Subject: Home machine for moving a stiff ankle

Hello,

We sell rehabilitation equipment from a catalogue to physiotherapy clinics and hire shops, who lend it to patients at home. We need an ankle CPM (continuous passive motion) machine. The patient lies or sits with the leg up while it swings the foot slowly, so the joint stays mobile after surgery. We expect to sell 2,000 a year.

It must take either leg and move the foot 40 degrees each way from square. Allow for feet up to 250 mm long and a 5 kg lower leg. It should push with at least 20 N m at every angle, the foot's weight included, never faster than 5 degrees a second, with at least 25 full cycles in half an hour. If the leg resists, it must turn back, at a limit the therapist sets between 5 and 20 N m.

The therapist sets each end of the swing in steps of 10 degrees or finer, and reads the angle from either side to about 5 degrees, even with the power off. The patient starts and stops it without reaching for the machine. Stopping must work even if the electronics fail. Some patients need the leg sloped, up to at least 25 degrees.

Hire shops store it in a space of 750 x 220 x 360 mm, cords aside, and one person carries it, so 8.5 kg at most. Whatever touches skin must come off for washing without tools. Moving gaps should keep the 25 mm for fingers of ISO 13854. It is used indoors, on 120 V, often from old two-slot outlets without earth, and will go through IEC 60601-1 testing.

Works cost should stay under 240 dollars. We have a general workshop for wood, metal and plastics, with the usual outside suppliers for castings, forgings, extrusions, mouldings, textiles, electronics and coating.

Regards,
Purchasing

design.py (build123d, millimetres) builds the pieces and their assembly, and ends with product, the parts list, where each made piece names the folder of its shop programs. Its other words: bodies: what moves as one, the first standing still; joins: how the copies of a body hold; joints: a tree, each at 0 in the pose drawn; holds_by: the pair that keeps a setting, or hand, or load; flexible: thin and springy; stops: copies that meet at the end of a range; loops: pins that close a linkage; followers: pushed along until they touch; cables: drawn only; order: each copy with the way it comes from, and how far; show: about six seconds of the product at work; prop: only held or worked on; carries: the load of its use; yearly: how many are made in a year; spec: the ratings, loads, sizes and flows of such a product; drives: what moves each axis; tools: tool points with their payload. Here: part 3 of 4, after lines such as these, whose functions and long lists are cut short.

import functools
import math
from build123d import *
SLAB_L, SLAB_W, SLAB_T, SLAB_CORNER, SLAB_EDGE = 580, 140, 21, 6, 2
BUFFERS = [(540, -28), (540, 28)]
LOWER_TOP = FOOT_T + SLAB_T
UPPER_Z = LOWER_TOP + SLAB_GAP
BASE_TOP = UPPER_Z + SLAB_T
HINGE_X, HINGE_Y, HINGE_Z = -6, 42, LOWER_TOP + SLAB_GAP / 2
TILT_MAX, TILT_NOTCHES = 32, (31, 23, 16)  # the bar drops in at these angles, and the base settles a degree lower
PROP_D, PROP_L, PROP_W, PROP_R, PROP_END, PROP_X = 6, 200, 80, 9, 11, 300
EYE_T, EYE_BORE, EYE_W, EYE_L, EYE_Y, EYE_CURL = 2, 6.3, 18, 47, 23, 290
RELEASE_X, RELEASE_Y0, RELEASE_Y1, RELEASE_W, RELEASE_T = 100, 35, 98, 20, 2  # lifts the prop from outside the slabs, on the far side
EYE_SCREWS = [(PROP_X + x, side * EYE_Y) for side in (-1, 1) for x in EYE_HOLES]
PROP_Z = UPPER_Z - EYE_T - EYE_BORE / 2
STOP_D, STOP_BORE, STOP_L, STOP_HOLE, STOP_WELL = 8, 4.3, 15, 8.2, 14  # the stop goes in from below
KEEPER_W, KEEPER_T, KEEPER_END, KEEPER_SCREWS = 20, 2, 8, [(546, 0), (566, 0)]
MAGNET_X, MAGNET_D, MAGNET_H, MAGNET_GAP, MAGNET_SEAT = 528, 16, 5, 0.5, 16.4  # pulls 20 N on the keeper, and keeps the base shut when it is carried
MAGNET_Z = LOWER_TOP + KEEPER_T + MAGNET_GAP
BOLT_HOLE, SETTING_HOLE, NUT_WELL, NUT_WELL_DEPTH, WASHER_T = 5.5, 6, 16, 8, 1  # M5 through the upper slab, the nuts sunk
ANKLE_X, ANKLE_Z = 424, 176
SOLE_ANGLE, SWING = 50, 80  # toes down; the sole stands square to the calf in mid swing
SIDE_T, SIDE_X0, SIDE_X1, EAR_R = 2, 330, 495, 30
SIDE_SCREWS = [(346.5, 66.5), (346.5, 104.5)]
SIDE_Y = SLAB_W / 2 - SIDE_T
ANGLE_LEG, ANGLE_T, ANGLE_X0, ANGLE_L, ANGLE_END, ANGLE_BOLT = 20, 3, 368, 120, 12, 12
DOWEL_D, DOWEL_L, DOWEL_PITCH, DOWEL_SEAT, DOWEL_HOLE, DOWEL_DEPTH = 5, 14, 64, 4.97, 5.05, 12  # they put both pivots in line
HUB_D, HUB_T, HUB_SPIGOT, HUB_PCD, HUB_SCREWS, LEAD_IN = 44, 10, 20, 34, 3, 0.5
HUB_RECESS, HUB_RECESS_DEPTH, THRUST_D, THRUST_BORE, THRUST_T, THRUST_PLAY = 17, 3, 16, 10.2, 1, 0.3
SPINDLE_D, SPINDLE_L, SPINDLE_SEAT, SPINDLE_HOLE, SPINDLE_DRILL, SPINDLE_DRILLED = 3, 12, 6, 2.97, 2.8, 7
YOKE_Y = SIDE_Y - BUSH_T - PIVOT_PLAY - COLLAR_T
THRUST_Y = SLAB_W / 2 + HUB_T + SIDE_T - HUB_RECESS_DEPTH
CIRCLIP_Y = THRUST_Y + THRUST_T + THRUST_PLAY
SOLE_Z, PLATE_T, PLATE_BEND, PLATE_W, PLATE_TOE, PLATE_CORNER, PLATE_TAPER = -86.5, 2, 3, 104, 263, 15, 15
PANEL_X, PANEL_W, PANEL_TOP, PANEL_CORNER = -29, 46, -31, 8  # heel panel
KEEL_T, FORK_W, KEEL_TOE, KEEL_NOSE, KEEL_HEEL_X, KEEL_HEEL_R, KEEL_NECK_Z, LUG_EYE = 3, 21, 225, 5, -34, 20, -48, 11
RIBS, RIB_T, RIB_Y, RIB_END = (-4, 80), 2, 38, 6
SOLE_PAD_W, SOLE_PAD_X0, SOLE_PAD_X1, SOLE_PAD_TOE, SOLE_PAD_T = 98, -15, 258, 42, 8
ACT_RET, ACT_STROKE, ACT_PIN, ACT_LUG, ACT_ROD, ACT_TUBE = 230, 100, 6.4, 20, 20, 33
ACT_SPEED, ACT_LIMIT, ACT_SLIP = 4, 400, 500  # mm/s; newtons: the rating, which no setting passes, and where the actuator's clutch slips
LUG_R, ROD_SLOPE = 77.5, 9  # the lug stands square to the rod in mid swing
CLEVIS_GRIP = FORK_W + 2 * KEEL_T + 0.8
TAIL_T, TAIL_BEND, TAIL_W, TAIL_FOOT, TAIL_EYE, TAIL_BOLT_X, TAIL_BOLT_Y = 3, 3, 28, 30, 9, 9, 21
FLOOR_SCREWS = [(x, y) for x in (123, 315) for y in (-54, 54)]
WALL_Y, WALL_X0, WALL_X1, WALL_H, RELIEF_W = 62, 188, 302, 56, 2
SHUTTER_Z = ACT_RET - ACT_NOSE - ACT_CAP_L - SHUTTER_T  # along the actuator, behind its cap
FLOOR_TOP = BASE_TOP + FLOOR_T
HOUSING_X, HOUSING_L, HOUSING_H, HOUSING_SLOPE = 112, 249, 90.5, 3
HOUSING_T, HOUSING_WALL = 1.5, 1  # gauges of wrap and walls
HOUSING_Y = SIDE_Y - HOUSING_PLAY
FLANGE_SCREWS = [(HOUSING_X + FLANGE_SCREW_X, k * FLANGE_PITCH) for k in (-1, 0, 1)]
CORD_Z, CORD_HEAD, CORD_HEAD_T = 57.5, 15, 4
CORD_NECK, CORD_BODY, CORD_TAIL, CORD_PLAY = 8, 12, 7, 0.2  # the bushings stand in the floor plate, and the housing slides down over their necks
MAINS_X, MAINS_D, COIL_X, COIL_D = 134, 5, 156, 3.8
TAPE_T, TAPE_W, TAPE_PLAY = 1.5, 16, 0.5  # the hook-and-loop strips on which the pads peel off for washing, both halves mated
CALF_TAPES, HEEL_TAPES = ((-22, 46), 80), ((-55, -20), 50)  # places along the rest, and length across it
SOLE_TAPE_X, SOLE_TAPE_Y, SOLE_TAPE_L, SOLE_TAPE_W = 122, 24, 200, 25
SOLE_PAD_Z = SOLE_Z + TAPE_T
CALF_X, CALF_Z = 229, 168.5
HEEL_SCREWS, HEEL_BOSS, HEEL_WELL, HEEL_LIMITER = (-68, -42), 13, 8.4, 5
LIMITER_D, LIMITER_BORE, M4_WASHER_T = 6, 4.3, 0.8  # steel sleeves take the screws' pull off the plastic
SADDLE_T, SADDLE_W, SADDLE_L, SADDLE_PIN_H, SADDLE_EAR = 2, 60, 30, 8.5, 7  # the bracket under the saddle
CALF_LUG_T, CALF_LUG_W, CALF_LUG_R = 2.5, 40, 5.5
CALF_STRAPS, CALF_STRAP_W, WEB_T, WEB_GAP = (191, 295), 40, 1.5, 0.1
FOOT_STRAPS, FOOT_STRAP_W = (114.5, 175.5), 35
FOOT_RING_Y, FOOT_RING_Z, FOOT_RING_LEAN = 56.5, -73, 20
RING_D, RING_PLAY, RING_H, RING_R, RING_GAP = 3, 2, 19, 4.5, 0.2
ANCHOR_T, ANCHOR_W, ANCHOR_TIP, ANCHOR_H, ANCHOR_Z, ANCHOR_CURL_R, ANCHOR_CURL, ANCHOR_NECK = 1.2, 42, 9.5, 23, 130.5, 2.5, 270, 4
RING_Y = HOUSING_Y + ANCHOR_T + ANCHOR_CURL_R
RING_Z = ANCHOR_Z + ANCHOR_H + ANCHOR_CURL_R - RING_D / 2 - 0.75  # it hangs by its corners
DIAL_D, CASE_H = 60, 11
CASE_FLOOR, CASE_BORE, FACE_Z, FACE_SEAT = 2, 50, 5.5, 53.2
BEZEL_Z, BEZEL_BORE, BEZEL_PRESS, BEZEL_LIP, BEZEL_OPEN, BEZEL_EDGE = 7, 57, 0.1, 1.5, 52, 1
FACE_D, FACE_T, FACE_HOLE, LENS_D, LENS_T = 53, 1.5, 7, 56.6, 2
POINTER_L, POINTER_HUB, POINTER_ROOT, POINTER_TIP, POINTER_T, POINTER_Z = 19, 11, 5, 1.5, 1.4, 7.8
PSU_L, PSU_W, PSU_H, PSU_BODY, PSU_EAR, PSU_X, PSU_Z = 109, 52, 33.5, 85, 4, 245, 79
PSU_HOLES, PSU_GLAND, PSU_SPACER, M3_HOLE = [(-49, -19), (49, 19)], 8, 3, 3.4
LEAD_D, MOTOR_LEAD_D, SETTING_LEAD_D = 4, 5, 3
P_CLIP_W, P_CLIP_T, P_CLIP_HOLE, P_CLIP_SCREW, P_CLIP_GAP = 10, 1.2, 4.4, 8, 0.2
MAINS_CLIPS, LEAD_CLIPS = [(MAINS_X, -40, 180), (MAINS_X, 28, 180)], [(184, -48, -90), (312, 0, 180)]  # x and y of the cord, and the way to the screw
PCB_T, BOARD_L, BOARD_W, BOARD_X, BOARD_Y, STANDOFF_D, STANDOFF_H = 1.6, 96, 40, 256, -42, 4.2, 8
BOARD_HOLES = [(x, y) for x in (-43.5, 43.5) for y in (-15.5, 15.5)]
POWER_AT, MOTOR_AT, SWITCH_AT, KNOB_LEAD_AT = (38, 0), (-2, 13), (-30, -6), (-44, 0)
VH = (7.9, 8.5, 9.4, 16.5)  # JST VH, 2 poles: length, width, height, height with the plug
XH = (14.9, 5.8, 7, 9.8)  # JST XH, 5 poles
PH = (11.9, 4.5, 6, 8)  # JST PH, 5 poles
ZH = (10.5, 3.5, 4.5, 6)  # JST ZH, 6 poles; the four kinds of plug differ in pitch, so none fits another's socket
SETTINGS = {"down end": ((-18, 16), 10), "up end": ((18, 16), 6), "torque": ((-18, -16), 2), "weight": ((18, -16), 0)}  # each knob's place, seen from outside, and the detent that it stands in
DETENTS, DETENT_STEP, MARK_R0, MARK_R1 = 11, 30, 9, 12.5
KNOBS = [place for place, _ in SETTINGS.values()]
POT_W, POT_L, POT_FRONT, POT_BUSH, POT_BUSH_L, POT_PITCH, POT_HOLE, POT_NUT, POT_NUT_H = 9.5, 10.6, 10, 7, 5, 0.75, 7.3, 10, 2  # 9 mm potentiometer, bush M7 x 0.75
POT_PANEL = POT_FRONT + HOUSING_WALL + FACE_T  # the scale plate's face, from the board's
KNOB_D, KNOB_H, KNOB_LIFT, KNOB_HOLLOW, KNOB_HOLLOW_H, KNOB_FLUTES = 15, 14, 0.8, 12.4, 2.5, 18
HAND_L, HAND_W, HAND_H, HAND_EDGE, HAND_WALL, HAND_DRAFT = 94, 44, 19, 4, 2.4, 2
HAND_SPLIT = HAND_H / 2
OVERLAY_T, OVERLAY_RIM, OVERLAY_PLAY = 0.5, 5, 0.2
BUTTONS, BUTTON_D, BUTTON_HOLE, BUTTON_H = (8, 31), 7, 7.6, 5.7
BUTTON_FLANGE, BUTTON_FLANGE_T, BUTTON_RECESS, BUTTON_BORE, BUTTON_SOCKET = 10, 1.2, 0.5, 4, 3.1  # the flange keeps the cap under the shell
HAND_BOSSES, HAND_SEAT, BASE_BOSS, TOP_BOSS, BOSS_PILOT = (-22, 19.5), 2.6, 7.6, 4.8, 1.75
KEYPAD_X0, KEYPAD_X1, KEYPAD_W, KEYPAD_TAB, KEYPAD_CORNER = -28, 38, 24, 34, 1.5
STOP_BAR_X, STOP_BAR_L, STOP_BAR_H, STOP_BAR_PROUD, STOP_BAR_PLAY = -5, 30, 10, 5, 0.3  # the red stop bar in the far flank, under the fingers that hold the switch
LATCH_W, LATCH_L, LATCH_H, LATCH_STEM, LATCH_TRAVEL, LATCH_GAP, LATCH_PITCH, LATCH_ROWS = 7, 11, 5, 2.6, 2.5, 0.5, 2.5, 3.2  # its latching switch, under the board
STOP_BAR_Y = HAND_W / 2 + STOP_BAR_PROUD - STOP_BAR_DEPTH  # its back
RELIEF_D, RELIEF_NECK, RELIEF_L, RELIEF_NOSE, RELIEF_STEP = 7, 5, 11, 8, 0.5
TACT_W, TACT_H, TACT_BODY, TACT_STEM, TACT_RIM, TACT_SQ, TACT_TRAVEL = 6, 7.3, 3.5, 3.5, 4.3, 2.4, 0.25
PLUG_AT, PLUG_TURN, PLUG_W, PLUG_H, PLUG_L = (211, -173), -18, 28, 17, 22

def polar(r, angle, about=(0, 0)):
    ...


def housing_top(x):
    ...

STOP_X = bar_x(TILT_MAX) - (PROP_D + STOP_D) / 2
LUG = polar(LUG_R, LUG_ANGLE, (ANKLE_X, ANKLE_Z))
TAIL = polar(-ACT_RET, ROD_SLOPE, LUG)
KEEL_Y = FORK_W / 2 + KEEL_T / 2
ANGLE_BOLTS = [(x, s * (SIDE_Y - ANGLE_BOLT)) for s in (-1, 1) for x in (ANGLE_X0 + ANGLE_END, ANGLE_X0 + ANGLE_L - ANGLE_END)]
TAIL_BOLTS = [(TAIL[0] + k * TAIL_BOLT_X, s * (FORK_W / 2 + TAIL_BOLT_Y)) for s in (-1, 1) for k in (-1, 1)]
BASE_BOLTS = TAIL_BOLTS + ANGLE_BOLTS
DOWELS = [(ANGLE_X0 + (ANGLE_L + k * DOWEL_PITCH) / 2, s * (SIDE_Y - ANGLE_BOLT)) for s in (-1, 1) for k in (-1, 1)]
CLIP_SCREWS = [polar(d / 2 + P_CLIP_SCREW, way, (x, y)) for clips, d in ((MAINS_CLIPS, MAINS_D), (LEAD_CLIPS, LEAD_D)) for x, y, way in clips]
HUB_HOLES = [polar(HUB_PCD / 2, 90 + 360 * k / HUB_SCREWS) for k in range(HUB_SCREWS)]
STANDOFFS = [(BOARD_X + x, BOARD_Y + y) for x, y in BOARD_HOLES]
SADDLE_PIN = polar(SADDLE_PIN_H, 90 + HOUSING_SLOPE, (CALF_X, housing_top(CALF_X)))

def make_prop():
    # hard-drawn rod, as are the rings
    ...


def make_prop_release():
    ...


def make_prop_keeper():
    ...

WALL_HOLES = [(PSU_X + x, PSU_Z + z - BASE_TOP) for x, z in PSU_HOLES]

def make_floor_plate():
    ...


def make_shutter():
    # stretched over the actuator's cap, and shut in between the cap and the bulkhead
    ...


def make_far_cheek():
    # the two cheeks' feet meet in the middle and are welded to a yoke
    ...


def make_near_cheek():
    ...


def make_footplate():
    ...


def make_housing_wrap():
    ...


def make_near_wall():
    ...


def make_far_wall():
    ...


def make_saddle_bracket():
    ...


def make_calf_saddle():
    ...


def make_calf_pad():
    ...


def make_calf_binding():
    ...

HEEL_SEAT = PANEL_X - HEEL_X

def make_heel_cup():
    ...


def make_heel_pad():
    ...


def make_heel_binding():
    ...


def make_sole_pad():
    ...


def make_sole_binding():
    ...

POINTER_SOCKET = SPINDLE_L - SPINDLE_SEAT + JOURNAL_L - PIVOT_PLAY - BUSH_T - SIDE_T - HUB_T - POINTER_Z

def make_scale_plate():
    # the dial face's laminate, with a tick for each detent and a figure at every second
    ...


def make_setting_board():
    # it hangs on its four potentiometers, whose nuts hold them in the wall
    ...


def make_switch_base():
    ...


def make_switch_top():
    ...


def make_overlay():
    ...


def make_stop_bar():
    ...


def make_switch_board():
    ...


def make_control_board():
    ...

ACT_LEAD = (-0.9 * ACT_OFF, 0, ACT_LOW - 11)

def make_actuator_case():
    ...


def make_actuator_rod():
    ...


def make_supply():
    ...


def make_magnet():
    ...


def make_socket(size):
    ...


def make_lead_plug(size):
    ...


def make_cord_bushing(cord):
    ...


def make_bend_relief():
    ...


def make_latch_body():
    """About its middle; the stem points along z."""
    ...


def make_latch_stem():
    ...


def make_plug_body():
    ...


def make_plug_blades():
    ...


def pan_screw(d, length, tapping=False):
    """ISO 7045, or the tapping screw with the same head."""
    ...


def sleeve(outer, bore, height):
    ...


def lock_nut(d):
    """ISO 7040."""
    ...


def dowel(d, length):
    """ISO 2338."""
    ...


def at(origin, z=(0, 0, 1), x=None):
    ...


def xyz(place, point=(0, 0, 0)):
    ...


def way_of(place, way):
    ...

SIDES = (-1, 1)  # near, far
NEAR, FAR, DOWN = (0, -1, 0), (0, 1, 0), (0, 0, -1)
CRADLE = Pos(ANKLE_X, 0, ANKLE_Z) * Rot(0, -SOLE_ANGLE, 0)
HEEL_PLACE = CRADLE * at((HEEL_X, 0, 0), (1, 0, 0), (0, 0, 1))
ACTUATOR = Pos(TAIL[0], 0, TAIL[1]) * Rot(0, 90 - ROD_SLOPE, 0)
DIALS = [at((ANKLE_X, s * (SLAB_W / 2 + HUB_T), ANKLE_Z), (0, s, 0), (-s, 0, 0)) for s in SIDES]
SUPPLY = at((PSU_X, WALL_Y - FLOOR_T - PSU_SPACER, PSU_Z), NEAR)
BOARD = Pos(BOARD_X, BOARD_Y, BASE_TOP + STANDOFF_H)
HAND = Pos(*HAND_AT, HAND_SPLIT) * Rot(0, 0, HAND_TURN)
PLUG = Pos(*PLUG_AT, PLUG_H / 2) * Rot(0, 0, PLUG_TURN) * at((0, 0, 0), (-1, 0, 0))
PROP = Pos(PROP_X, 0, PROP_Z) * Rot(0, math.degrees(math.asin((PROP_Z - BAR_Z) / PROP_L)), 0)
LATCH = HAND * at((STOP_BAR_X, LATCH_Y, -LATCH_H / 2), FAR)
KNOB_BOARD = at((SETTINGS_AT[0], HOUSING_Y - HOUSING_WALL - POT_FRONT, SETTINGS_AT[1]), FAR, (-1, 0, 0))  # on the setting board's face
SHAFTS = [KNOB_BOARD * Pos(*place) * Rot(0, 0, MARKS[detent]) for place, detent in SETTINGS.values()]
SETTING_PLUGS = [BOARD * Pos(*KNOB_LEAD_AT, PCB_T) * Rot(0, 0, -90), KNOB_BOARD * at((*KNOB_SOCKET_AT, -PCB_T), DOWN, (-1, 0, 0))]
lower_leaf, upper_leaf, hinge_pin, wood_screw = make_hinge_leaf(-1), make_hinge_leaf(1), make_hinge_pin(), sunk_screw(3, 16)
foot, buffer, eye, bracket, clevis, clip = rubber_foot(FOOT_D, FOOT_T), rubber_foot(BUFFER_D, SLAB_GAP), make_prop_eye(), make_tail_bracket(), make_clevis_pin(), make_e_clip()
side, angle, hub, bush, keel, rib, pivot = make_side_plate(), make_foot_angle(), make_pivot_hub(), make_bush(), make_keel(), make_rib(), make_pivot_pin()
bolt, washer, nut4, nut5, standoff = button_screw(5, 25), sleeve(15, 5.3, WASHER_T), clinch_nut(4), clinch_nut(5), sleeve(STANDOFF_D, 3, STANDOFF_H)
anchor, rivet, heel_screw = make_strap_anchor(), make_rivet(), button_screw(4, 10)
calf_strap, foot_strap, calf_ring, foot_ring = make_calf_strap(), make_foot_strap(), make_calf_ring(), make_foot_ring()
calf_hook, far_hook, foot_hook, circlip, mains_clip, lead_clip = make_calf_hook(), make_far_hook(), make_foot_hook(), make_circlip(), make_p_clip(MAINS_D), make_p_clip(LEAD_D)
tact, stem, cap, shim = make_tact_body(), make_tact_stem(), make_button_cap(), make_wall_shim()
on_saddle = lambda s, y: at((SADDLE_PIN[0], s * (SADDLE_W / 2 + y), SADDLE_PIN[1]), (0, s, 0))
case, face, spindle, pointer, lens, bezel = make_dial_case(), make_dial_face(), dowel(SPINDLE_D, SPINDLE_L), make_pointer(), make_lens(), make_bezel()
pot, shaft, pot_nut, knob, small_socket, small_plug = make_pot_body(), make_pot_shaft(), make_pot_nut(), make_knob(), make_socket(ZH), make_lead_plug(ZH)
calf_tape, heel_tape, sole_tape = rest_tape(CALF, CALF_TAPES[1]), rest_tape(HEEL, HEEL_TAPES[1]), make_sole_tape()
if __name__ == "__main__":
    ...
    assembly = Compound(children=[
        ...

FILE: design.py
        *[Pos(x, y, UPPER_Z) * buffer for x, y in BUFFERS],  # Buffer
        at((MAGNET_X, 0, MAGNET_Z), DOWN) * make_magnet(),  # Magnet-1
        at((MAGNET_X, 0, MAGNET_Z), DOWN) * wood_screw,  # Magnet screw-1
        PROP * make_prop(),  # Prop-1
        PROP * Pos(RELEASE_X, RELEASE_Y0, PROP_D / 2) * make_prop_release(),  # Prop release-1
        *[Pos(PROP_X, s * EYE_Y, PROP_Z) * eye for s in SIDES],  # Prop eye
        *[at((x, y, UPPER_Z - EYE_T), DOWN) * pan_screw(3.5, 16, True) for x, y in EYE_SCREWS],  # Eye screw
        Pos(0, 0, LOWER_TOP) * make_prop_keeper(),  # Prop keeper-1
        *[Pos(x, y, LOWER_TOP + KEEPER_T) * pan_screw(3.5, 16, True) for x, y in KEEPER_SCREWS],  # Keeper screw
        Pos(STOP_X, 0, LOWER_TOP + KEEPER_T) * nut4,  # Stop nut-1
        Pos(STOP_X, 0, LOWER_TOP - STOP_L) * sleeve(STOP_D, STOP_BORE, STOP_L),  # Stop sleeve-1
        at((STOP_X, 0, LOWER_TOP - STOP_L), DOWN) * sleeve(12, 4.3, WASHER_T),  # Stop washer-1
        at((STOP_X, 0, LOWER_TOP - STOP_L - WASHER_T), DOWN) * pan_screw(4, 20),  # Stop screw-1

        Pos(0, 0, BASE_TOP) * make_floor_plate(),  # Floor plate-1
        *[Pos(x, y, FLOOR_TOP) * pan_screw(3.5, 16, True) for x, y in FLOOR_SCREWS],  # Floor screw
        *[Pos(TAIL[0], s * FORK_W / 2, BASE_TOP) * Rot(0, 0, 90 - 90 * s) * bracket for s in SIDES],  # Tail bracket
        *[Pos(x, y, BASE_TOP + t) * bolt for places, t in ((TAIL_BOLTS, TAIL_T), (ANGLE_BOLTS, ANGLE_T)) for x, y in places],  # Base bolt
        *[at((x, y, UPPER_Z + NUT_WELL_DEPTH), DOWN) * washer for x, y in BASE_BOLTS],  # Base washer
        *[at((x, y, UPPER_Z + NUT_WELL_DEPTH - WASHER_T), DOWN) * lock_nut(5) for x, y in BASE_BOLTS],  # Base nut
        *[at((ANKLE_X, y, ANKLE_Z), NEAR) * side for y in (-SIDE_Y, SIDE_Y + SIDE_T)],  # Side plate
        *[Pos(ANGLE_X0 + ANGLE_L / 2, s * SIDE_Y, BASE_TOP) * Rot(0, 0, 90 + 90 * s) * angle for s in SIDES],  # Foot angle
        *[Pos(x, y, BASE_TOP + ANGLE_T - DOWEL_L) * dowel(DOWEL_D, DOWEL_L) for x, y in DOWELS],  # Dowel
        *[at((ANKLE_X, s * SLAB_W / 2, ANKLE_Z), (0, s, 0), (-s, 0, 0)) * hub for s in SIDES],  # Pivot hub
        *[at((ANKLE_X, s * SIDE_Y, ANKLE_Z), (0, -s, 0)) * bush for s in SIDES],  # Pivot bush
        *[at((ANKLE_X, s * THRUST_Y, ANKLE_Z), (0, s, 0)) * sleeve(THRUST_D, THRUST_BORE, THRUST_T) for s in SIDES],  # Thrust washer
        *[at((ANKLE_X + x, s * SIDE_Y, ANKLE_Z + z), (0, -s, 0)) * nut4 for s in SIDES for x, z in HUB_HOLES],  # Hub nut
        *[dial * Pos(x, y, CASE_FLOOR) * pan_screw(4, 16) for dial in DIALS for x, y in HUB_HOLES],  # Dial screw

        ACTUATOR * make_actuator_case(),  # Actuator case-1
        ACTUATOR * make_actuator_rod(),  # Actuator rod-1
        ACTUATOR * Pos(0, 0, SHUTTER_Z) * make_shutter(),  # Shutter-1
        *[at((x, -FORK_W / 2 - KEEL_T, z), (0, 1, 0)) * clevis for x, z in (TAIL, LUG)],  # Clevis pin
        *[at((x, CLEVIS_GRIP - FORK_W / 2 - KEEL_T, z), (0, 1, 0), DOWN) * clip for x, z in (TAIL, LUG)],  # E-clip

        CRADLE * make_near_cheek(),  # Near cheek-1
        CRADLE * make_far_cheek(),  # Far cheek-1
        *[CRADLE * at((0, s * KEEL_Y + KEEL_T / 2, 0), NEAR) * keel for s in SIDES],  # Keel
        *[CRADLE * at((x - s * RIB_T / 2, 0, 0), (s, 0, 0), (0, s, 0)) * rib for x in RIBS for s in SIDES],  # Rib
        CRADLE * make_footplate(),  # Footplate-1
        *[CRADLE * at((0, s * YOKE_Y, 0), (0, s, 0)) * pivot for s in SIDES],  # Pivot pin
        *[CRADLE * at((0, s * CIRCLIP_Y, 0), (0, s, 0)) * circlip for s in SIDES],  # Circlip
        HEEL_PLACE * make_heel_cup(),  # Heel cup-1
        *[HEEL_PLACE * Pos(x, 0, HEEL_SEAT) * sleeve(LIMITER_D, LIMITER_BORE, HEEL_LIMITER) for x in HEEL_SCREWS],  # Heel sleeve
        *[HEEL_PLACE * Pos(x, 0, HEEL_SEAT + HEEL_LIMITER) * heel_screw for x in HEEL_SCREWS],  # Heel screw
        *[CRADLE * at((PANEL_X - PLATE_T, 0, z), (-1, 0, 0)) * nut4 for z in HEEL_SCREWS],  # Heel nut
        HEEL_PLACE * make_heel_pad(),  # Heel pad-1
        HEEL_PLACE * make_heel_binding(),  # Heel binding-1
        *[HEEL_PLACE * Pos(x, 0, 0) * heel_tape for x in HEEL_TAPES[0]],  # Heel hook and loop
        CRADLE * Pos(0, 0, SOLE_PAD_Z) * make_sole_pad(),  # Sole pad-1
        CRADLE * Pos(0, 0, SOLE_PAD_Z) * make_sole_binding(),  # Sole binding-1
        *[CRADLE * Pos(SOLE_TAPE_X, s * SOLE_TAPE_Y, SOLE_Z) * sole_tape for s in SIDES],  # Sole hook and loop
        *[CRADLE * Pos(x, 0, 0) * foot_strap for x in FOOT_STRAPS],  # Foot strap
        *[CRADLE * Pos(x, 0, 0) * foot_hook for x in FOOT_STRAPS],  # Foot hook

        Pos(HOUSING_X, 0, BASE_TOP) * make_housing_wrap(),  # Housing wrap-1
        at((HOUSING_X, HOUSING_WALL - HOUSING_Y, BASE_TOP), NEAR) * make_near_wall(),  # Near wall-1
        at((HOUSING_X, HOUSING_Y, BASE_TOP), NEAR) * make_far_wall(),  # Far wall-1
        *[at((x, s * (HOUSING_Y - HOUSING_WALL), z), (0, -s, 0)) * nut5 for s in SIDES for x, z in SIDE_SCREWS],  # Wall nut
        *[at((0, y, 0), NEAR) * shim for y in (-HOUSING_Y, SIDE_Y)],  # Wall shim
        *[at((x, s * SLAB_W / 2, z), (0, s, 0)) * Rot(0, 0, 45) * pan_screw(5, 6) for s in SIDES for x, z in SIDE_SCREWS],  # Side screw
        *[Pos(x, y, BASE_TOP + HOUSING_T) * pan_screw(3.5, 16, True) for x, y in FLANGE_SCREWS],  # Flange screw
        Pos(CALF_X, 0, housing_top(CALF_X)) * Rot(0, -HOUSING_SLOPE, 0) * make_saddle_bracket(),  # Saddle bracket-1
        Pos(CALF_X, 0, CALF_Z) * make_calf_saddle(),  # Calf saddle-1
        *[on_saddle(s, 0) * sleeve(LIMITER_D, LIMITER_BORE, CALF_LUG_T) for s in SIDES],  # Saddle sleeve
        *[on_saddle(s, CALF_LUG_T) * sleeve(9, 4.3, M4_WASHER_T) for s in SIDES],  # Saddle washer

        *[on_saddle(s, CALF_LUG_T + M4_WASHER_T) * pan_screw(4, 8) for s in SIDES],  # Saddle screw
        *[at((SADDLE_PIN[0], s * (SADDLE_W / 2 - SADDLE_T), SADDLE_PIN[1]), (0, -s, 0)) * nut4 for s in SIDES],  # Saddle nut
        Pos(CALF_X, 0, CALF_Z) * make_calf_pad(),  # Calf pad-1
        Pos(CALF_X, 0, CALF_Z) * make_calf_binding(),  # Calf binding-1
        *[Pos(CALF_X + x, 0, CALF_Z) * calf_tape for x in CALF_TAPES[0]],  # Calf hook and loop
        *[at((x, s * HOUSING_Y, ANCHOR_Z), (0, s, 0), (-s, 0, 0)) * anchor for s in SIDES for x in CALF_STRAPS],  # Strap anchor
        *[at((x, s * (HOUSING_Y + ANCHOR_T), ANCHOR_Z), (0, s, 0)) * rivet for s in SIDES for x in CALF_STRAPS],  # Anchor rivet
        *[at((x, s * RING_Y, RING_Z), NEAR) * calf_ring for s in SIDES for x in CALF_STRAPS],  # Calf ring
        *[CRADLE * Pos(x, FOOT_RING_Y, FOOT_RING_Z) * Rot(90 + FOOT_RING_LEAN, 0, 0) * foot_ring for x in FOOT_STRAPS],  # Foot ring
        *[Pos(x, 0, RING_Z + RING_H) * calf_strap for x in CALF_STRAPS],  # Calf strap
        *[Pos(x, 0, RING_Z + RING_H) * calf_hook for x in CALF_STRAPS],  # Calf hook
        *[Pos(x, 0, RING_Z + RING_H) * far_hook for x in CALF_STRAPS],  # Far hook

        *[dial * case for dial in DIALS],  # Dial case
        *[dial * Pos(0, 0, FACE_Z) * face for dial in DIALS],  # Dial face
        *[dial * Pos(0, 0, POINTER_Z + POINTER_SOCKET - SPINDLE_L) * spindle for dial in DIALS],  # Dial spindle
        *[dial * Pos(0, 0, POINTER_Z) * Rot(0, 0, s * (90 - SOLE_ANGLE) - 90) * pointer for s, dial in zip(SIDES, DIALS)],  # Pointer
        *[dial * Pos(0, 0, CASE_H) * lens for dial in DIALS],  # Lens
        *[dial * Pos(0, 0, BEZEL_Z) * bezel for dial in DIALS],  # Bezel

        KNOB_BOARD * Pos(0, 0, -PCB_T) * make_setting_board(),  # Setting board-1
        KNOB_BOARD * Pos(0, 0, POT_PANEL - FACE_T) * make_scale_plate(),  # Scale plate-1
        *[KNOB_BOARD * Pos(x, y) * pot for x, y in KNOBS],  # Setting pot
        *[KNOB_BOARD * Pos(x, y, POT_PANEL) * pot_nut for x, y in KNOBS],  # Pot nut
        *[place * shaft for place in SHAFTS],  # Pot shaft
        *[place * Pos(0, 0, POT_PANEL + KNOB_LIFT) * knob for place in SHAFTS],  # Setting knob
        *[place * small_socket for place in SETTING_PLUGS],  # Setting socket
        *[place * small_plug for place in SETTING_PLUGS],  # Setting lead plug

        SUPPLY * make_supply(),  # Power supply-1
        *[at((x, WALL_Y, BASE_TOP + z), (0, 1, 0)) * pan_screw(3, 14) for x, z in WALL_HOLES],  # Supply screw
        *[SUPPLY * Pos(x, y, -PSU_SPACER) * sleeve(6, 3.2, PSU_SPACER) for x, y in PSU_HOLES],  # Supply spacer
        *[SUPPLY * Pos(x, y, PSU_EAR) * lock_nut(3) for x, y in PSU_HOLES],  # Supply nut
        *[Pos(x, y, FLOOR_TOP) * Rot(0, 0, way) * mains_clip for x, y, way in MAINS_CLIPS],  # Mains clip
        *[Pos(x, y, FLOOR_TOP) * Rot(0, 0, way) * lead_clip for x, y, way in LEAD_CLIPS],  # Lead clip
        *[Pos(x, y, FLOOR_TOP + 2 * P_CLIP_T + P_CLIP_GAP) * pan_screw(3.5, 16, True) for x, y in CLIP_SCREWS],  # Clip screw
        *[Pos(x, y, BASE_TOP) * standoff for x, y in STANDOFFS],  # Standoff
        BOARD * make_control_board(),  # Control board-1
        *[BOARD * Pos(x, y, PCB_T) * pan_screw(3, 6) for x, y in BOARD_HOLES],  # Board screw
        BOARD * Pos(*POWER_AT, PCB_T) * make_socket(VH),  # Power socket-1
        BOARD * Pos(*POWER_AT, PCB_T) * make_lead_plug(VH),  # Power lead plug-1
        BOARD * Pos(*MOTOR_AT, PCB_T) * make_socket(XH),  # Motor socket-1
        BOARD * Pos(*MOTOR_AT, PCB_T) * make_lead_plug(XH),  # Motor lead plug-1
        BOARD * Pos(*SWITCH_AT, PCB_T) * make_socket(PH),  # Signal socket-1
        BOARD * Pos(*SWITCH_AT, PCB_T) * make_lead_plug(PH),  # Signal lead plug-1
        at((MAINS_X, -HOUSING_Y, CORD_Z), NEAR) * make_cord_bushing(MAINS_D),  # Mains bushing-1
        at((COIL_X, -HOUSING_Y, CORD_Z), NEAR) * make_cord_bushing(COIL_D),  # Coil bushing-1
        PLUG * make_plug_body(),  # Mains plug-1
        PLUG * make_plug_blades(),  # Plug blades-1

        HAND * make_switch_base(),  # Switch base-1
        HAND * make_switch_top(),  # Switch top-1
        HAND * Pos(0, 0, HAND_SPLIT - OVERLAY_T) * make_overlay(),  # Overlay-1
        HAND * make_switch_board(),  # Switch board-1
        *[HAND * Pos(x, 0, PCB_T) * tact for x in BUTTONS],  # Tact switch
        *[HAND * Pos(x, 0, PCB_T) * stem for x in BUTTONS],  # Tact stem
        *[HAND * Pos(x, 0, PCB_T + TACT_H - BUTTON_SOCKET) * cap for x in BUTTONS],  # Button cap
        LATCH * make_latch_body(),  # Stop switch-1
        LATCH * make_latch_stem(),  # Stop stem-1
        HAND * at((STOP_BAR_X, STOP_BAR_Y, 0), FAR) * make_stop_bar(),  # Stop bar-1
        *[HAND * at((x, 0, -HAND_SEAT), DOWN) * pan_screw(2.2, 9.5, True) for x in HAND_BOSSES],  # Switch screw
        HAND * at((-HAND_L / 2, 0, 0), (-1, 0, 0)) * make_bend_relief(),  # Bend relief-1
    ])


# ================================================================ product
def copies(name, *numbers):
    """copies("Keel", 2) gives both keels; copies("Base bolt", 5, 8) the fifth to the eighth."""
    first, last = numbers if len(numbers) == 2 else (1, *numbers)
    return [f"{name}-{k}" for k in range(first, last + 1)]


def made(material, finish, *names, **more):
    return {name: {"folder": name.lower().replace(" ", "_"), "material": material, "finish": finish, **more} for name in names}


def unit(name, material, finish, grams):
    return {"bought": name, "material": material, "finish": finish, "grams": grams}


def put(*names, way=None, travel=40, **more):
    flat = [n for name in names for n in ([name] if isinstance(name, str) else name)]
    return {"put": flat, **({"from": list(way), "travel": travel} if way else {}), **more}


def strips(rest):
    return copies(f"{rest} hook and loop", 2)


def bound_pad(rest, way, travel):
    """The pad gets its binding and its mated strips at the bench; pressed into place, it leaves the hook halves stuck there."""
    bench = [put(f"{rest} pad-1"), put(f"{rest} binding-1", way=way), put(strips(rest), way=[-v for v in way])]
    return [{"group": f"{rest} pad", "steps": bench}, put(f"@{rest} pad", way=way, travel=travel)]


def hooked(name, *hooks):
    """Each strap gets its hook tabs at the bench, and is then threaded through its rings."""
    return [step for k in (1, 2) for step in (
        {"group": f"{name} strap {k}", "steps": [put(f"{name} strap-{k}"), put([f"{hook} hook-{k}" for hook in hooks], way=way_of(CRADLE, TOE) if name == "Foot" else TOE, travel=50)]},
        put(f"@{name} strap {k}", in_place="threaded"))]


def cable(d, finish, *points):
    """points: (body, place) or (body, place, direction); without one the cable heads from the last point to the next."""
    through = []
    for k, (body, place, *way) in enumerate(points):
        heading = Vector(way[0]) if way else (Vector(place) - Vector(points[k - 1][1])).normalized() + (Vector(points[k + 1][1]) - Vector(place)).normalized()
        through.append([body, [round(v, 2) for v in place], [round(v, 3) for v in heading.normalized()]])
    return {"d": d, "finish": finish, "through": through}


def coil(start, end, r, turns):
    """Points of the coiled cord, four a turn, from the top of the coil."""
    axis = Plane(start, x_dir=(Vector(end) - Vector(start)).cross(Vector(0, 0, 1)).cross(Vector(end) - Vector(start)), z_dir=Vector(end) - Vector(start))
    pitch, place = math.dist(start, end) / turns, Location(axis)
    return [("frame", xyz(place, (*polar(r, 90 * k), pitch * k / 4)), way_of(place, (*polar(2 * math.pi * r, 90 * k + 90), pitch))) for k in range(4 * turns + 1)]


UP, TOE, KNEE = (0, 0, 1), (1, 0, 0), (-1, 0, 0)
SHIN, TOES = way_of(CRADLE, UP), way_of(CRADLE, TOE)
WHITE, GREY_CLOTH, GREY_WEBBING, BLUE = "#f6f6f6 paint", "#858585 fabric", "#adada8 fabric", "#2f6cc0 fabric"
HINGE = "backflap hinge 40 x 52 x 1.5, steel, with a drive-out pin"
ACTUATOR_NAME = ("electric linear actuator 12 V, 400 N at 0.9 A and 100% duty, 4 mm/s, stroke 100, 230 between pins, slip clutch 500 N, "
                 "self-locking screw, two end switches, thermal cut-out, position potentiometer 10k")
TACT_NAME = "tactile push switch, 6 mm square, 7.3 high, for a key cap, 12 V 50 mA, 4.9 N"
LATCH_NAME = "right-angle PCB latching push switch DPDT, 11 x 7 x 5, stem 2.6 square, travel 2.5, 6 N, 30 V 0.3 A"
POT_NAME = "PCB potentiometer 9 mm, 10k linear, 11 detents, M7 bush, D shaft 15"
PLUG_NAME = "NEMA mains plug 1-15P, moulded on the supply's 1.8 m double-insulated cord 2 x 0.75, 7 A"
CHEEKS = ["Near cheek-1", "Far cheek-1"]
SOCKETS, PLUGS = [[f"{lead} {part}-1" for lead in ("Power", "Motor", "Signal", "Setting")] for part in ("socket", "lead plug")]
LEVER = LUG_R / 1000  # metres
COIL_START, COIL_END, COIL_R, COIL_TURNS = (210, -90, 47), (344, -101, 26), 11.5, 12
plug_top = lambda place, size: xyz(BOARD, (*place, PCB_T + size[3]))
supply_end = lambda end: xyz(SUPPLY, (end * (PSU_BODY / 2 + PSU_GLAND), 0, PSU_H / 2))
clipped = lambda clip, d, way: [("frame", Vector(*clip[:2], FLOOR_TOP + P_CLIP_T + d / 2) + Vector(way) * k * P_CLIP_W / 2, way) for k in (-1, 1)]
sides = lambda name, per=1, travel=40, sign=1: [put(copies(name, 1 + per * k, per + per * k), way=(0, sign * s, 0), travel=travel) for k, s in enumerate(SIDES)]

product = {
    "name": "Ankle CPM trainer",
    "yearly": 2000,
    "pieces": {
        **made("plywood", "#8f8f91 paint", "Lower slab", "Upper slab", "Hinge strip"),
        **made("stainless steel 304", "stainless steel", "Prop", "Prop release", "Calf ring", "Foot ring", "Wall shim"),
        **made("stainless steel 304", "stainless steel", "Strap anchor", set=True),
        **made("stainless steel 304", "#8a8a8a steel", "Pivot pin"),
        **made("steel DC01", "zinc steel", "Prop eye", "Prop keeper"),
        **made("mild steel S235", "zinc steel", "Tail bracket"),
        **made("galvanised steel DX51D", "zinc steel", "Floor plate"),
        **made("free-cutting steel 11SMnPb30", "zinc steel", "Clevis pin"),
        **made("steel DC01", WHITE, "Near wall", "Far wall", "Saddle bracket"),
        **made("mild steel S235", WHITE, "Housing wrap", "Foot angle"),
        **made("structural steel S355", WHITE, "Side plate", "Near cheek", "Far cheek", "Footplate", "Keel", "Rib"),
        **made("aluminium 6061-T6", "aluminium", "Pivot hub", "Dial case", "Bezel"),
        **made("ABS", "#f2f2f0 plastic", "Calf saddle", "Dial face", "Scale plate"),
        **made("pa6 GF30", "#f2f2f0 plastic", "Heel cup"),
        **made("foam", GREY_CLOTH, "Calf pad", "Heel pad", "Sole pad"),  # sold with a nylon facing
        **made("fabric", BLUE, "Calf binding", "Heel binding", "Sole binding"),
        **made("fabric", GREY_WEBBING, "Calf strap", "Foot strap"),  # webbing with loop pile on its outer face
        **made("fabric", GREY_WEBBING, "Calf hook", "Far hook", "Foot hook"),  # hook tape: it holds in shear, and a hand peels it open
        **made("rubber EPDM", "black rubber", "Shutter"),
        **made("ABS", "#c8202a plastic", "Pointer", "Stop bar"),
        **made("acrylic", "clear", "Lens"),
        **made("ABS", "black plastic", "Switch base", "Switch top"),
        **made("ABS", "#6fbfae plastic", "Button cap"),
        **made("PET", "#6fbfae plastic", "Overlay"),
        **made("FR4", "green", "Control board", "Switch board", "Setting board"),
        "Actuator case": unit(ACTUATOR_NAME, "aluminium and zinc", "aluminium", 745),
        "Actuator rod": unit(ACTUATOR_NAME, "stainless steel", "chrome", 295),
        "Lower leaf": unit(HINGE, "zinc steel", "zinc steel", 15),
        "Upper leaf": unit(HINGE, "zinc steel", "zinc steel", 13),
        "Hinge pin": unit(HINGE, "zinc steel", "zinc steel", 2.4),
        "Pivot bush": unit("flanged plain bush 10 x 12 x 10, flange 18, plastic", "filled pa6 with solid lubricant", "dark grey plastic", 0.7),
        "Thrust washer": unit("thrust washer 10.2 x 16 x 1, plastic", "filled pa6 with solid lubricant", "dark grey plastic", 0.15),
        "Circlip": unit("shaft circlip DIN 471 10 x 1, groove 9.6 x 1.1", "spring steel", "blackened spring steel", 0.4),
        "Magnet": unit("pot magnet 16 x 5, countersunk hole 3.3, 40 N in contact", "steel and neodymium", "nickel", 7),
        "Power supply": unit("potted medical power supply IP67, 100-240 V to 12 V 5 A 60 W, class II double insulated, fuse T2A built in, mains cord and 12 V lead moulded in", "pbt", "black plastic", 280),
        "Power socket": unit("JST VH board socket, 2 poles, 10 A", "pa6", "white plastic", 0.8),
        "Power lead plug": unit("JST VH crimp housing, 2 poles, 10 A", "pa6", "white plastic", 0.8),
        "Motor socket": unit("JST XH board socket, 5 poles, 3 A", "pa6", "white plastic", 0.5),
        "Motor lead plug": unit("JST XH crimp housing, 5 poles, 3 A", "pa6", "white plastic", 0.5),
        "Signal socket": unit("JST PH board socket, 5 poles, 2 A", "pa6", "white plastic", 0.3),
        "Signal lead plug": unit("JST PH crimp housing, 5 poles, 2 A", "pa6", "white plastic", 0.2),
        "Setting socket": unit("JST ZH board socket, 6 poles, 1 A", "pa6", "white plastic", 0.2),
        "Setting lead plug": unit("JST ZH crimp housing, 6 poles, 1 A", "pa6", "white plastic", 0.1),
        "Setting pot": {**unit(POT_NAME, "zinc steel", "zinc steel", 3.4),
                        "threads": [{"male": True, "d": POT_BUSH, "pitch": POT_PITCH, "from": [0, 0, POT_FRONT + LEAD_IN], "to": [0, 0, POT_FRONT + POT_BUSH_L]}]},
        "Pot shaft": unit(POT_NAME, "aluminium", "aluminium", 1.1),
        "Pot nut": {**unit(POT_NAME, "nickel brass", "nickel", 0.7), "threads": [{"male": False, "d": POT_BUSH, "pitch": POT_PITCH, "from": [0, 0, 0], "to": [0, 0, POT_NUT_H]}]},
        "Setting knob": unit("push-on control knob with a mark, for shaft 6 mm D, 15 x 14, black", "abs", "matt black plastic", 1.8),
        **{f"{rest} hook and loop": unit(f"low-profile hook-and-loop strip {width} x {length}, mated pair, hook half self-adhesive, loop half to sew or iron on", "nylon fabric", GREY_CLOTH, grams)
           for rest, width, length, grams in (("Calf", TAPE_W, CALF_TAPES[1], 0.8), ("Heel", TAPE_W, HEEL_TAPES[1], 0.5), ("Sole", SOLE_TAPE_W, SOLE_TAPE_L, 3))},
        "Mains bushing": unit("slide-in strain relief grommet, notch 8.4, moulded on the round cord 5", "pvc", "black plastic", 1.8),
        "Coil bushing": unit("slide-in strain relief grommet, notch 8.4, moulded on the round cord 3.8", "pvc", "black plastic", 1.9),
        "Mains clip": {**unit("nylon P-clip 5 mm, 10 wide, M4, black", "pa6", "black plastic", 0.6), "flexible": True},
        "Lead clip": {**unit("nylon P-clip 4 mm, 10 wide, M4, black", "pa6", "black plastic", 0.55), "flexible": True},
        "Bend relief": unit("bend relief grommet, hole 5, moulded on the coiled cord", "pvc", "black rubber", 0.8),
        "Mains plug": unit(PLUG_NAME, "pvc", "black plastic", 8),
        "Plug blades": unit(PLUG_NAME, "brass", "nickel", 2.2),
        "Tact switch": unit(TACT_NAME, "pa6", "black plastic", 0.25),
        "Tact stem": unit(TACT_NAME, "pom", "grey plastic", 0.06),
        "Stop switch": unit(LATCH_NAME, "pa6", "black plastic", 0.7),
        "Stop stem": unit(LATCH_NAME, "pom", "white plastic", 0.2),
        "Heel sleeve": unit("split-seam compression limiter M4, 6 x 4.3 x 5", "spring steel", "zinc steel", 0.5),
        "Saddle sleeve": unit("split-seam compression limiter M4, 6 x 4.3 x 2.5", "spring steel", "zinc steel", 0.27),
        "Supply spacer": unit("round spacer M3 x 3, bore 3.2, outside 6, nylon", "pa6", "white plastic", 0.07),
        "Stop sleeve": unit("round spacer M4 x 15, bore 4.3, outside 8, nylon", "pa6", "white plastic", 0.6),
        "Stop washer": unit("large or penny washer ISO7093 M4, 12 x 1, zinc steel", "steel", "zinc steel", 0.8),
        "Base washer": unit("large or penny washer ISO7093 M5, 15 x 1, zinc steel", "steel", "zinc steel", 1.2),
        **{name: {"bought": size} for name, size in {
            "Foot": "FOOT 25x1", "Buffer": "FOOT 12x6", "Hinge screw": "WOOD 3x16", "Eye screw": "TAPPING 3.5x16", "Keeper screw": "TAPPING 3.5x16",
            "Stop screw": "ISO7045 M4x20", "Flange screw": "TAPPING 3.5x16", "Floor screw": "TAPPING 3.5x16", "Clip screw": "TAPPING 3.5x16", "Switch screw": "TAPPING 2.2x9.5", "Base bolt": "ISO7380 M5x25",
            "Dial screw": "ISO7045 M4x16", "Saddle screw": "ISO7045 M4x8",
            "Side screw": "ISO7045 M5x6", "Supply screw": "ISO7045 M3x14", "Board screw": "ISO7045 M3x6", "Heel screw": "ISO7380 M4x10",
            "Base nut": "ISO7040 M5", "Supply nut": "ISO10511 M3",
            "Wall nut": "CLINCH M5", "Hub nut": "CLINCH M4", "Saddle nut": "CLINCH M4", "Heel nut": "CLINCH M4", "Standoff": "STANDOFF M3x8", "E-clip": "DIN6799 5",
            "Anchor rivet": "RIVET 4x2.2", "Dial spindle": "ISO2338 3x12", "Dowel": "ISO2338 5x14", "Magnet screw": "WOOD 3x16", "Stop nut": "CLINCH M4", "Saddle washer": "ISO7089 M4"}.items()},
    },
    "bodies": {
        "base": ["Lower slab-1"],  # the hand switch and the plug count with it, but lie loose at their cords' ends
        "frame": ["Upper slab-1", *copies("Upper leaf", 2), *copies("Hinge screw", 5, 8), *copies("Buffer", 2), *copies("Prop eye", 2), *copies("Eye screw", 4),
                  "Floor plate-1", *copies("Floor screw", 4), *copies("Tail bracket", 2), *copies("Base bolt", 8), *copies("Base washer", 8), *copies("Base nut", 8), *copies("Side plate", 2),
                  *copies("Foot angle", 2), *copies("Hub nut", 6), *copies("Pivot hub", 2), *copies("Pivot bush", 2), *copies("Dial screw", 6), "Clevis pin-1", "E-clip-1",
                  "Housing wrap-1", "Near wall-1", "Far wall-1", *copies("Wall nut", 4), *copies("Wall shim", 2), *copies("Side screw", 4), *copies("Flange screw", 3),
                  "Saddle bracket-1", "Calf saddle-1", *copies("Saddle screw", 2), *copies("Saddle nut", 2), "Calf pad-1", "Calf binding-1", *copies("Strap anchor", 4),
                  *copies("Anchor rivet", 4), *copies("Calf ring", 4), *copies("Calf strap", 2), *strips("Calf"), *copies("Dial case", 2), *copies("Dial face", 2), *copies("Lens", 2), *copies("Bezel", 2),
                  "Setting board-1", "Scale plate-1", *copies("Setting pot", 4), *copies("Pot nut", 4), "Setting socket-2", "Setting lead plug-2",
                  "Magnet-1", "Magnet screw-1", *copies("Dowel", 4), *copies("Thrust washer", 2), *copies("Saddle sleeve", 2), *copies("Saddle washer", 2), *copies("Calf hook", 2), *copies("Far hook", 2),
                  "Power supply-1", *copies("Supply nut", 2), *copies("Supply spacer", 2), *copies("Supply screw", 2), *copies("Mains clip", 2), *copies("Lead clip", 2), *copies("Clip screw", 4),
                  *copies("Standoff", 4), "Control board-1", *copies("Board screw", 4), *SOCKETS, *PLUGS, "Mains bushing-1", "Coil bushing-1"],
        "cradle": [*CHEEKS, *copies("Keel", 2), *copies("Rib", 4), "Footplate-1", *copies("Pivot pin", 2), "Heel cup-1", *copies("Heel screw", 2), *copies("Heel nut", 2), "Heel pad-1", "Heel binding-1",
                   "Sole pad-1", "Sole binding-1", *copies("Foot strap", 2), *copies("Foot ring", 2), *strips("Heel"), *strips("Sole"),
                   "Clevis pin-2", "E-clip-2", *copies("Dial spindle", 2), *copies("Pointer", 2), *copies("Circlip", 2), *copies("Heel sleeve", 2), *copies("Foot hook", 2)],
        "actuator": ["Actuator case-1", "Shutter-1"],
        "rod": ["Actuator rod-1"],
        "prop": ["Prop-1", "Prop release-1"],
        "down key": ["Tact stem-1", "Button cap-1"],
        "up key": ["Tact stem-2", "Button cap-2"],
        "stop key": ["Stop stem-1", "Stop bar-1"],
        **{name: [f"Pot shaft-{k}", f"Setting knob-{k}"] for k, name in enumerate(SETTINGS, 1)},
    },
    # Machine screws that have no lock nut carry a dry nylon patch; no liquid thread locker is used, as it cracks ABS.
    "joins": [
        *[[name, "Lower slab-1", "glue"] for name in ("Hinge strip-1", *copies("Foot", 4))],
        *[[name, "Upper slab-1", "glue"] for name in copies("Buffer", 2)],
        # TIG seams, ground flush on the housing; the saddle bracket is spot welded; keels and ribs are plug welded at their tabs and stitched along both sides
        *[[name, "Housing wrap-1", "weld"] for name in ("Near wall-1", "Far wall-1", "Saddle bracket-1")],
        *[[f"Foot angle-{k}", f"Side plate-{k}", "weld"] for k in (1, 2)],
        ["Prop release-1", "Prop-1", "weld"],
        *[[f"Dowel-{k}", "Foot angle-1" if k < 3 else "Foot angle-2", "press"] for k in (1, 2, 3, 4)],
        ["Shutter-1", "Actuator case-1", "press"],
        [*CHEEKS, "weld"], *[[name, "Footplate-1", "weld"] for name in copies("Keel", 2)],
        *[[f"{name}-{k}", cheek, "weld"] for k, cheek in enumerate(CHEEKS, 1) for name in ("Keel", "Pivot pin")],
        *[[rib, to, "weld"] for k, rib in enumerate(copies("Rib", 4)) for to in (CHEEKS[k % 2], f"Keel-{1 + k % 2}", "Footplate-1")],
        *[[f"Pivot bush-{k}", f"Pivot hub-{k}", "press"] for k in (1, 2)],  # sold oversize and drawn as pressed in, the flange shut in by the pin's collar
        *[[f"{rest} sleeve-{k}", shell, "press"] for rest, shell in (("Heel", "Heel cup-1"), ("Saddle", "Calf saddle-1")) for k in (1, 2)],  # they spring into their holes, and are drawn so
        # clinched: the sheet flows into an undercut of the nut or standoff
        *[[f"Wall nut-{k}", "Near wall-1" if k < 3 else "Far wall-1", "press"] for k in (1, 2, 3, 4)],
        *[[f"Hub nut-{k}", "Side plate-1" if k < 4 else "Side plate-2", "press"] for k in range(1, 7)],
        *[[name, "Saddle bracket-1", "press"] for name in copies("Saddle nut", 2)],
        *[[name, "Footplate-1", "press"] for name in copies("Heel nut", 2)],
        *[[name, "Floor plate-1", "press"] for name in copies("Standoff", 4)], ["Stop nut-1", "Prop keeper-1", "press"],
        *[[f"{hook} hook-{k}", f"{band_of} strap-{k}", "sew"] for hook, band_of in (("Calf", "Calf"), ("Far", "Calf"), ("Foot", "Foot")) for k in (1, 2)],
        ["Calf binding-1", "Calf pad-1", "sew"], ["Heel binding-1", "Heel pad-1", "sew"], ["Sole binding-1", "Sole pad-1", "glue"],
        # Only the hook halves stick to the machine: each pad peels off with its loop halves, and the heel pad then bares the cup's screws. Each mated pair is drawn as one strip
        *[join for rest, seat, how in (("Calf", "Calf saddle-1", "sew"), ("Heel", "Heel cup-1", "sew"), ("Sole", "Footplate-1", "glue")) for strip in strips(rest)
          for join in ([strip, seat, "glue"], [strip, f"{rest} pad-1", how])],
        *[[f"Calf ring-{k}", f"Strap anchor-{k}", "linked"] for k in (1, 2, 3, 4)],
        *[[f"Circlip-{k}", f"Pivot pin-{k}", "snap"] for k in (1, 2)],
        # Each pointer is set to zero as it is bonded. For the hub's screws the bezel is prised off at its notch, the pointer pulled and the taped face lifted.
        *[[f"{name}-{k}", f"{to}-{k}", how] for k in (1, 2)
          for name, to, how in (("Dial spindle", "Pivot pin", "press"), ("Pointer", "Dial spindle", "glue"), ("Dial face", "Dial case", "glue"), ("Bezel", "Dial case", "press"))],
        *[[name, "Setting board-1", "solder"] for name in (*copies("Setting pot", 4), "Setting socket-2")],
        *[[f"Setting knob-{k}", f"Pot shaft-{k}", "press"] for k in (1, 2, 3, 4)], ["Setting lead plug-2", "Setting socket-2", "press"], ["Stop bar-1", "Stop stem-1", "press"],
        *[[name, "Control board-1", "solder"] for name in SOCKETS],
        *[[plug, socket, "press"] for plug, socket in zip(PLUGS, SOCKETS)],  # plugged by hand, held by their locks
        *[[name, "Switch board-1", "solder"] for name in (*copies("Tact switch", 2), "Stop switch-1")],
        *[[f"Button cap-{k}", f"Tact stem-{k}", "rests"] for k in (1, 2)],  # loose on the stem, captive by its flange
        ["Overlay-1", "Switch top-1", "glue"],
    ],
    "joints": [
        {"name": "tilt", "type": "hinge", "on": "base", "moves": "frame", "at": [HINGE_X, 0, HINGE_Z], "axis": NEAR, "range": [0, TILT_MAX], "holds_by": ["Prop-1", "Lower slab-1"]},
        {"name": "prop", "type": "hinge", "on": "frame", "moves": "prop", "at": [PROP_X, 0, PROP_Z], "axis": FAR, "range": [0, 90]},
        {"name": "ankle", "type": "hinge", "on": "frame", "moves": "cradle", "at": [ANKLE_X, 0, ANKLE_Z], "axis": NEAR, "range": [0, SWING], "holds_by": ["Actuator case-1", "Actuator rod-1"]},
        {"name": "tail", "type": "hinge", "on": "frame", "moves": "actuator", "at": [TAIL[0], 0, TAIL[1]], "axis": NEAR},  # it only rocks 4 degrees, as the lug leads it
        {"name": "push", "type": "slide", "on": "actuator", "moves": "rod", "at": [LUG[0], 0, LUG[1]], "axis": way_of(ACTUATOR, UP), "range": [0, ACT_STROKE]},
        *[{"name": name, "type": "slide", "on": "base", "moves": name, "at": xyz(HAND, (x, 0, PCB_T + TACT_H)), "axis": DOWN, "range": [0, TACT_TRAVEL]}
          for name, x in zip(("down key", "up key"), BUTTONS)],
        {"name": "stop key", "type": "slide", "on": "base", "moves": "stop key", "at": xyz(LATCH, (0, 0, LATCH_L / 2)), "axis": way_of(LATCH, DOWN), "range": [0, LATCH_TRAVEL]},
        *[{"name": name, "type": "hinge", "on": "frame", "moves": name, "at": xyz(KNOB_BOARD, (*place, POT_FRONT)), "axis": NEAR,
           "range": [-detent * DETENT_STEP, (DETENTS - 1 - detent) * DETENT_STEP], "holds_by": [f"Setting pot-{k}", f"Pot shaft-{k}"]} for k, (name, (place, detent)) in enumerate(SETTINGS.items(), 1)],
    ],
    "loops": [{"between": ["rod", "cradle"], "at": [LUG[0], 0, LUG[1]], "axis": FAR}],
    "followers": [{"joint": "prop", "between": ["Prop-1", "Lower slab-1"], "toward": 1}],
    # The controller turns back at the ends that the knobs set. Beyond them the actuator's own end switches stop the ankle, just before its nut meets the case
    "stops": [{"joint": "tilt", "at": 0, "between": ["Buffer-1", "Lower slab-1"]}, {"joint": "tilt", "at": TILT_MAX, "between": ["Prop-1", "Stop sleeve-1"]},
              *[{"joint": "ankle", "at": end, "between": ["Actuator rod-1", "Actuator case-1"]} for end in (0, SWING)]],
    # Rated: the actuator's rated force on the shortest lever; peak: on the longest. The speed is that of mid swing, and rises to 3.9 degrees a second at the ends.
    # There is no brake of its own: the screw locks itself
    "drives": [{"joint": "ankle", "by": ["Actuator case-1", "Actuator rod-1"], "rated": math.floor(ACT_LIMIT * LEVER * math.cos(math.radians(SWING / 2))),
                "peak": math.floor(ACT_LIMIT * LEVER), "speed": round(math.degrees(ACT_SPEED / LUG_R), 1), "brake": True}],
    "tools": [{"on": "Footplate-1", "at": xyz(CRADLE, (FOOT_STRAPS[0], 0, SOLE_PAD_Z + SOLE_PAD_T)), "payload_kg": 5}],
    "carries": [{"on": ["Calf pad-1"], "newtons": 200}],  # the leg's weight, and the shin's reaction to the full torque

    # Mains, 120 V, 0.3 A: the plug's cord runs unbroken, through its bushing and two clips, into the potted supply, which has its own fuse.
    # Class II, as the plug has no earth: there is no mains joint or terminal in the machine.
    # 12 V, 5 A, from the supply: two-core lead - J1 of the control board - fuse 2 A - relay K1 - DRV8870 bridge. 5 V, 20 mA, from the board's regulator: controller and potentiometers.
    # Actuator motor, 12 V, 0.45 A idle and 0.9 A at 400 N: J2 - five-core lead, which also serves the rod's potentiometer. End switches and thermal cut-out are built in.
    # Hand switch, 12 V through a 50 mA resettable fuse: J3 - five-core coiled cord (feed, down, up, run, ground) - two keys to the controller, and the stop switch.
    # Settings, 5 V, 2 mA: J4 - six-core lead (5 V, up end, down end, torque, weight, ground) - setting board. Unplugged, both ends read -10 degrees, which leaves no range to move in.
    # Stop: a push or squeeze on the red bar latches both poles of its switch open. They lie in the coil of K1, and cut the drive whatever the controller does; so does a broken cord.
    # The controller then turns Q1 off as well, so a second push frees the bar but starts nothing. There is no brake coil or fan.
    # Range: two knobs set the toes-up and the toes-down end, each from -10 to 40 degrees in detents of 5. No key changes an end or drives past it, and nothing else is stored of a patient.
    # Keys: a held key moves the foot toward its end, and letting go stops it. A key that is down at power-up, or still down 2 s after the end is reached, is ignored until it is let go.
    # Session: both keys held for 2 s start 30 minutes of cycling, the first cycle at half speed, with a pause of 3 s at each end. Any key ends it, and so does a knob that is turned.
    # Reversal: the third knob sets 5 to 25 N m in detents of 2; it is delivered at 9. The current of the empty cradle is stored at the works for each place, way and speed, and never zeroed in use.
    # The drive trips at that current + 1.125 mA/N x the set torque / the lever at that place, and at 0.9 A (400 N) at the latest, whatever load it started under; only 0.2 s of inrush is blanked.
    # Weight: the fourth knob sets the leg's, 0 to 5 kg in detents of 0.5; it is delivered at 0. While the foot is lifted, its moment, 1.3 N m/kg at the toes-down end, is added to the set torque.
    # Slope: a tilt sensor on the control board gives it, and the moments of the leg and of the empty cradle are corrected for it.
    # Fingers: cycling down past 10 degrees toes-down, the drive trips at 7 N m at most, whatever is set.
    # On a trip, or if the rod doesn't follow for 0.3 s, it runs back 10 degrees; the third trip ends the session midway between the ends. If it can't run back, or the watchdog trips, K1 drops.
    # Without the controller, the voltages of the torque and weight knobs together still set the bridge's chopping, from 0.68 A (205 N) to 1.13 A at 0 kg, and 0.025 A higher for each kg. The clutch slips at 500 N (1.01 A, 39 N m at most), and the straps peel open by hand.
    "cables": [
        cable(MAINS_D, "black rubber",
              ("base", xyz(PLUG, (0, 0, PLUG_L)), way_of(PLUG, UP)), ("base", (158, -153, 6)), ("base", (104, -129, 2.5)), ("base", (40, -135, 2.5)),
              ("base", (-7, -134, 2.5), (-1, 0.1, 0)), ("base", (-28, -108, 2.5), FAR), ("base", (-2, -84, 2.5), TOE), ("base", (52, -87, 6)), ("base", (84, -98, 29)),
              ("frame", (113, -100, 51), (1, 0.1, 0.5)), ("frame", (MAINS_X, -HOUSING_Y - CORD_HEAD_T - 4, CORD_Z), FAR), ("frame", (MAINS_X, CORD_TAIL - HOUSING_Y, CORD_Z), FAR),
              *clipped(MAINS_CLIPS[0], MAINS_D, FAR), *clipped(MAINS_CLIPS[1], MAINS_D, FAR), ("frame", (152, 49, 57), (1, 0, 0.4)), ("frame", supply_end(-1), TOE)),
        cable(LEAD_D, "black rubber", ("frame", supply_end(1), TOE), ("frame", (312, 27, 69), (0, -1, -1)), *clipped(LEAD_CLIPS[1], LEAD_D, NEAR),
              ("frame", (315, -22, 68), (0, -0.3, 1)), ("frame", (313, -28, 86), (-0.3, -0.4, 1)), ("frame", (302, -37, 94), (-1, -0.7, 0)), ("frame", plug_top(POWER_AT, VH), DOWN)),
        cable(MOTOR_LEAD_D, "black rubber", ("actuator", xyz(ACTUATOR, ACT_LEAD), way_of(ACTUATOR, DOWN)), ("frame", (136, -18, 105), NEAR),
              ("frame", (156, -36, 105), TOE), ("frame", (228, -31, 96), (1, 0, -0.3)), ("frame", plug_top(MOTOR_AT, XH), DOWN)),
        cable(SETTING_LEAD_D, "black rubber", ("frame", xyz(SETTING_PLUGS[1], (0, 0, ZH[3])), NEAR), ("frame", (142, 37, 95), (-1, -0.4, -0.4)), ("frame", (123, 18, 82), NEAR),
              ("frame", (123, -18, 76), NEAR), ("frame", (142, -37, 78), TOE), ("frame", (198, -35, 82), TOE), ("frame", xyz(SETTING_PLUGS[0], (0, 0, ZH[3])), DOWN)),
        cable(COIL_D, "black rubber",
              ("frame", plug_top(SWITCH_AT, PH), UP), ("frame", (214, -50, 82), KNEE), ("frame", (202, -50, 68), DOWN), *clipped(LEAD_CLIPS[0], LEAD_D, KNEE),
              ("frame", (168, -48, 55), (-1, 0, 0.2)), ("frame", (COIL_X, CORD_TAIL - HOUSING_Y, CORD_Z), NEAR), ("frame", (COIL_X, -HOUSING_Y - CORD_HEAD_T - 1, CORD_Z), NEAR),
              ("frame", (170, -88, 52), (1, -0.1, -0.4)), ("frame", (190, -82, 46), (1, 0.35, 0)), *coil(COIL_START, COIL_END, COIL_R, COIL_TURNS),
              ("base", (356, -112, 31), (0.3, -0.4, -0.8)), ("base", (343, -113, 18), (-0.3, 0, -1)),
              ("base", xyz(HAND, (-HAND_L / 2 - RELIEF_L - RELIEF_NOSE, 0, 0)), way_of(HAND, TOE)), ("base", xyz(HAND, (-HAND_L / 2 + 5, 0, 0)), way_of(HAND, TOE)),
              ("base", xyz(HAND, (KEYPAD_X0, 0, PCB_T / 2)), way_of(HAND, TOE))),
    ],
    # Each weldment is coated, its clinch parts masked, before anything else goes on it. The cords stay on the base. The settings' lead has slack to be plugged in with the housing held 100 mm up.
    "order": [
        put("Upper slab-1"),
        put(copies("Upper leaf", 2), copies("Buffer", 2), "Magnet-1", way=DOWN),
        put(copies("Hinge screw", 5, 8), "Magnet screw-1", way=DOWN),
        {"group": "prop", "steps": [put("Prop-1"), put("Prop release-1", way=UP), put("Prop eye-1", path=[[0, EYE_Y, 0], [0, 0, 20]]), put("Prop eye-2", path=[[0, -EYE_Y, 0], [0, 0, 20]])]},
        put("@prop", way=DOWN), put(copies("Eye screw", 4), way=DOWN),
        {"group": "floor", "steps": [put("Floor plate-1"), put(copies("Standoff", 4), way=UP), put(copies("Supply screw", 2), way=FAR),
                                     put(copies("Supply spacer", 2), way=NEAR), put("Power supply-1", way=NEAR, travel=20), put(copies("Supply nut", 2), way=NEAR, travel=60)]},
        put("@floor", way=UP), put(copies("Floor screw", 4), way=UP),
        put(copies("Tail bracket", 2), way=UP),
        put(copies("Base bolt", 4), way=UP), put(copies("Base washer", 4), way=DOWN), put(copies("Base nut", 4), way=DOWN),
        {"group": "board", "steps": [put("Control board-1"), put(SOCKETS, way=UP)]},
        put("@board", way=UP, travel=100), put(copies("Board screw", 4), way=UP),
        put("Mains bushing-1", "Coil bushing-1", copies("Mains clip", 2), copies("Lead clip", 2), way=UP), put(copies("Clip screw", 4), way=UP),
        # nose first through the bulkhead, then the tail is lowered between its brackets
        put("Actuator case-1", "Actuator rod-1", turn={"at": xyz(ACTUATOR, (0, 0, SHUTTER_Z)), "axis": FAR, "angle": 12}, path=[[-80, 0, 0], [0, 0, 80]]),
        put("Clevis pin-1", way=NEAR), put("E-clip-1", way=UP, travel=15),
        put("Shutter-1", way=way_of(ACTUATOR, UP), travel=80), put(PLUGS, way=UP),
        {"group": "cradle", "steps": [
            put(CHEEKS[0]), put(CHEEKS[1], way=FAR), put(copies("Keel", 2), way=SHIN, travel=140), put(copies("Rib", 4), way=SHIN, travel=140),
            {"group": "plate", "steps": [put("Footplate-1"), put(copies("Heel nut", 2), way=way_of(CRADLE, KNEE))]},
            put("@plate", way=SHIN, travel=140), *sides("Pivot pin"),
            {"group": "heel", "steps": [put("Heel cup-1"), put(copies("Heel sleeve", 2), way=TOES)]}, put("@heel", way=TOES, travel=280), put(copies("Heel screw", 2), way=TOES, travel=30),
            *bound_pad("Heel", TOES, 280), *bound_pad("Sole", SHIN, 140),
            put(copies("Foot ring", 2), way=FAR), *hooked("Foot", "Foot"),
            *[step for k, s in zip((1, 2), SIDES) for step in (
                {"group": f"side {k}", "steps": [put(f"Side plate-{k}"), put(copies("Hub nut", 3 * k - 2, 3 * k), f"Foot angle-{k}", way=(0, -s, 0)), put(copies("Dowel", 2 * k - 1, 2 * k), way=DOWN),
                                                 put(f"Pivot hub-{k}", way=(0, s, 0)), put(f"Pivot bush-{k}", way=(0, -s, 0)),
                                                 put(f"Dial case-{k}", way=(0, s, 0)), put(copies("Dial screw", 3 * k - 2, 3 * k), way=(0, s, 0))]},
                put(f"@side {k}", way=(0, s, 0)), put(f"Thrust washer-{k}", way=(0, s, 0)), put(f"Circlip-{k}", way=(0, s, 0)))]]},
        put("@cradle", way=UP, travel=80),
        put(copies("Base bolt", 5, 8), way=UP, travel=30), put(copies("Base washer", 5, 8), way=DOWN), put(copies("Base nut", 5, 8), way=DOWN),
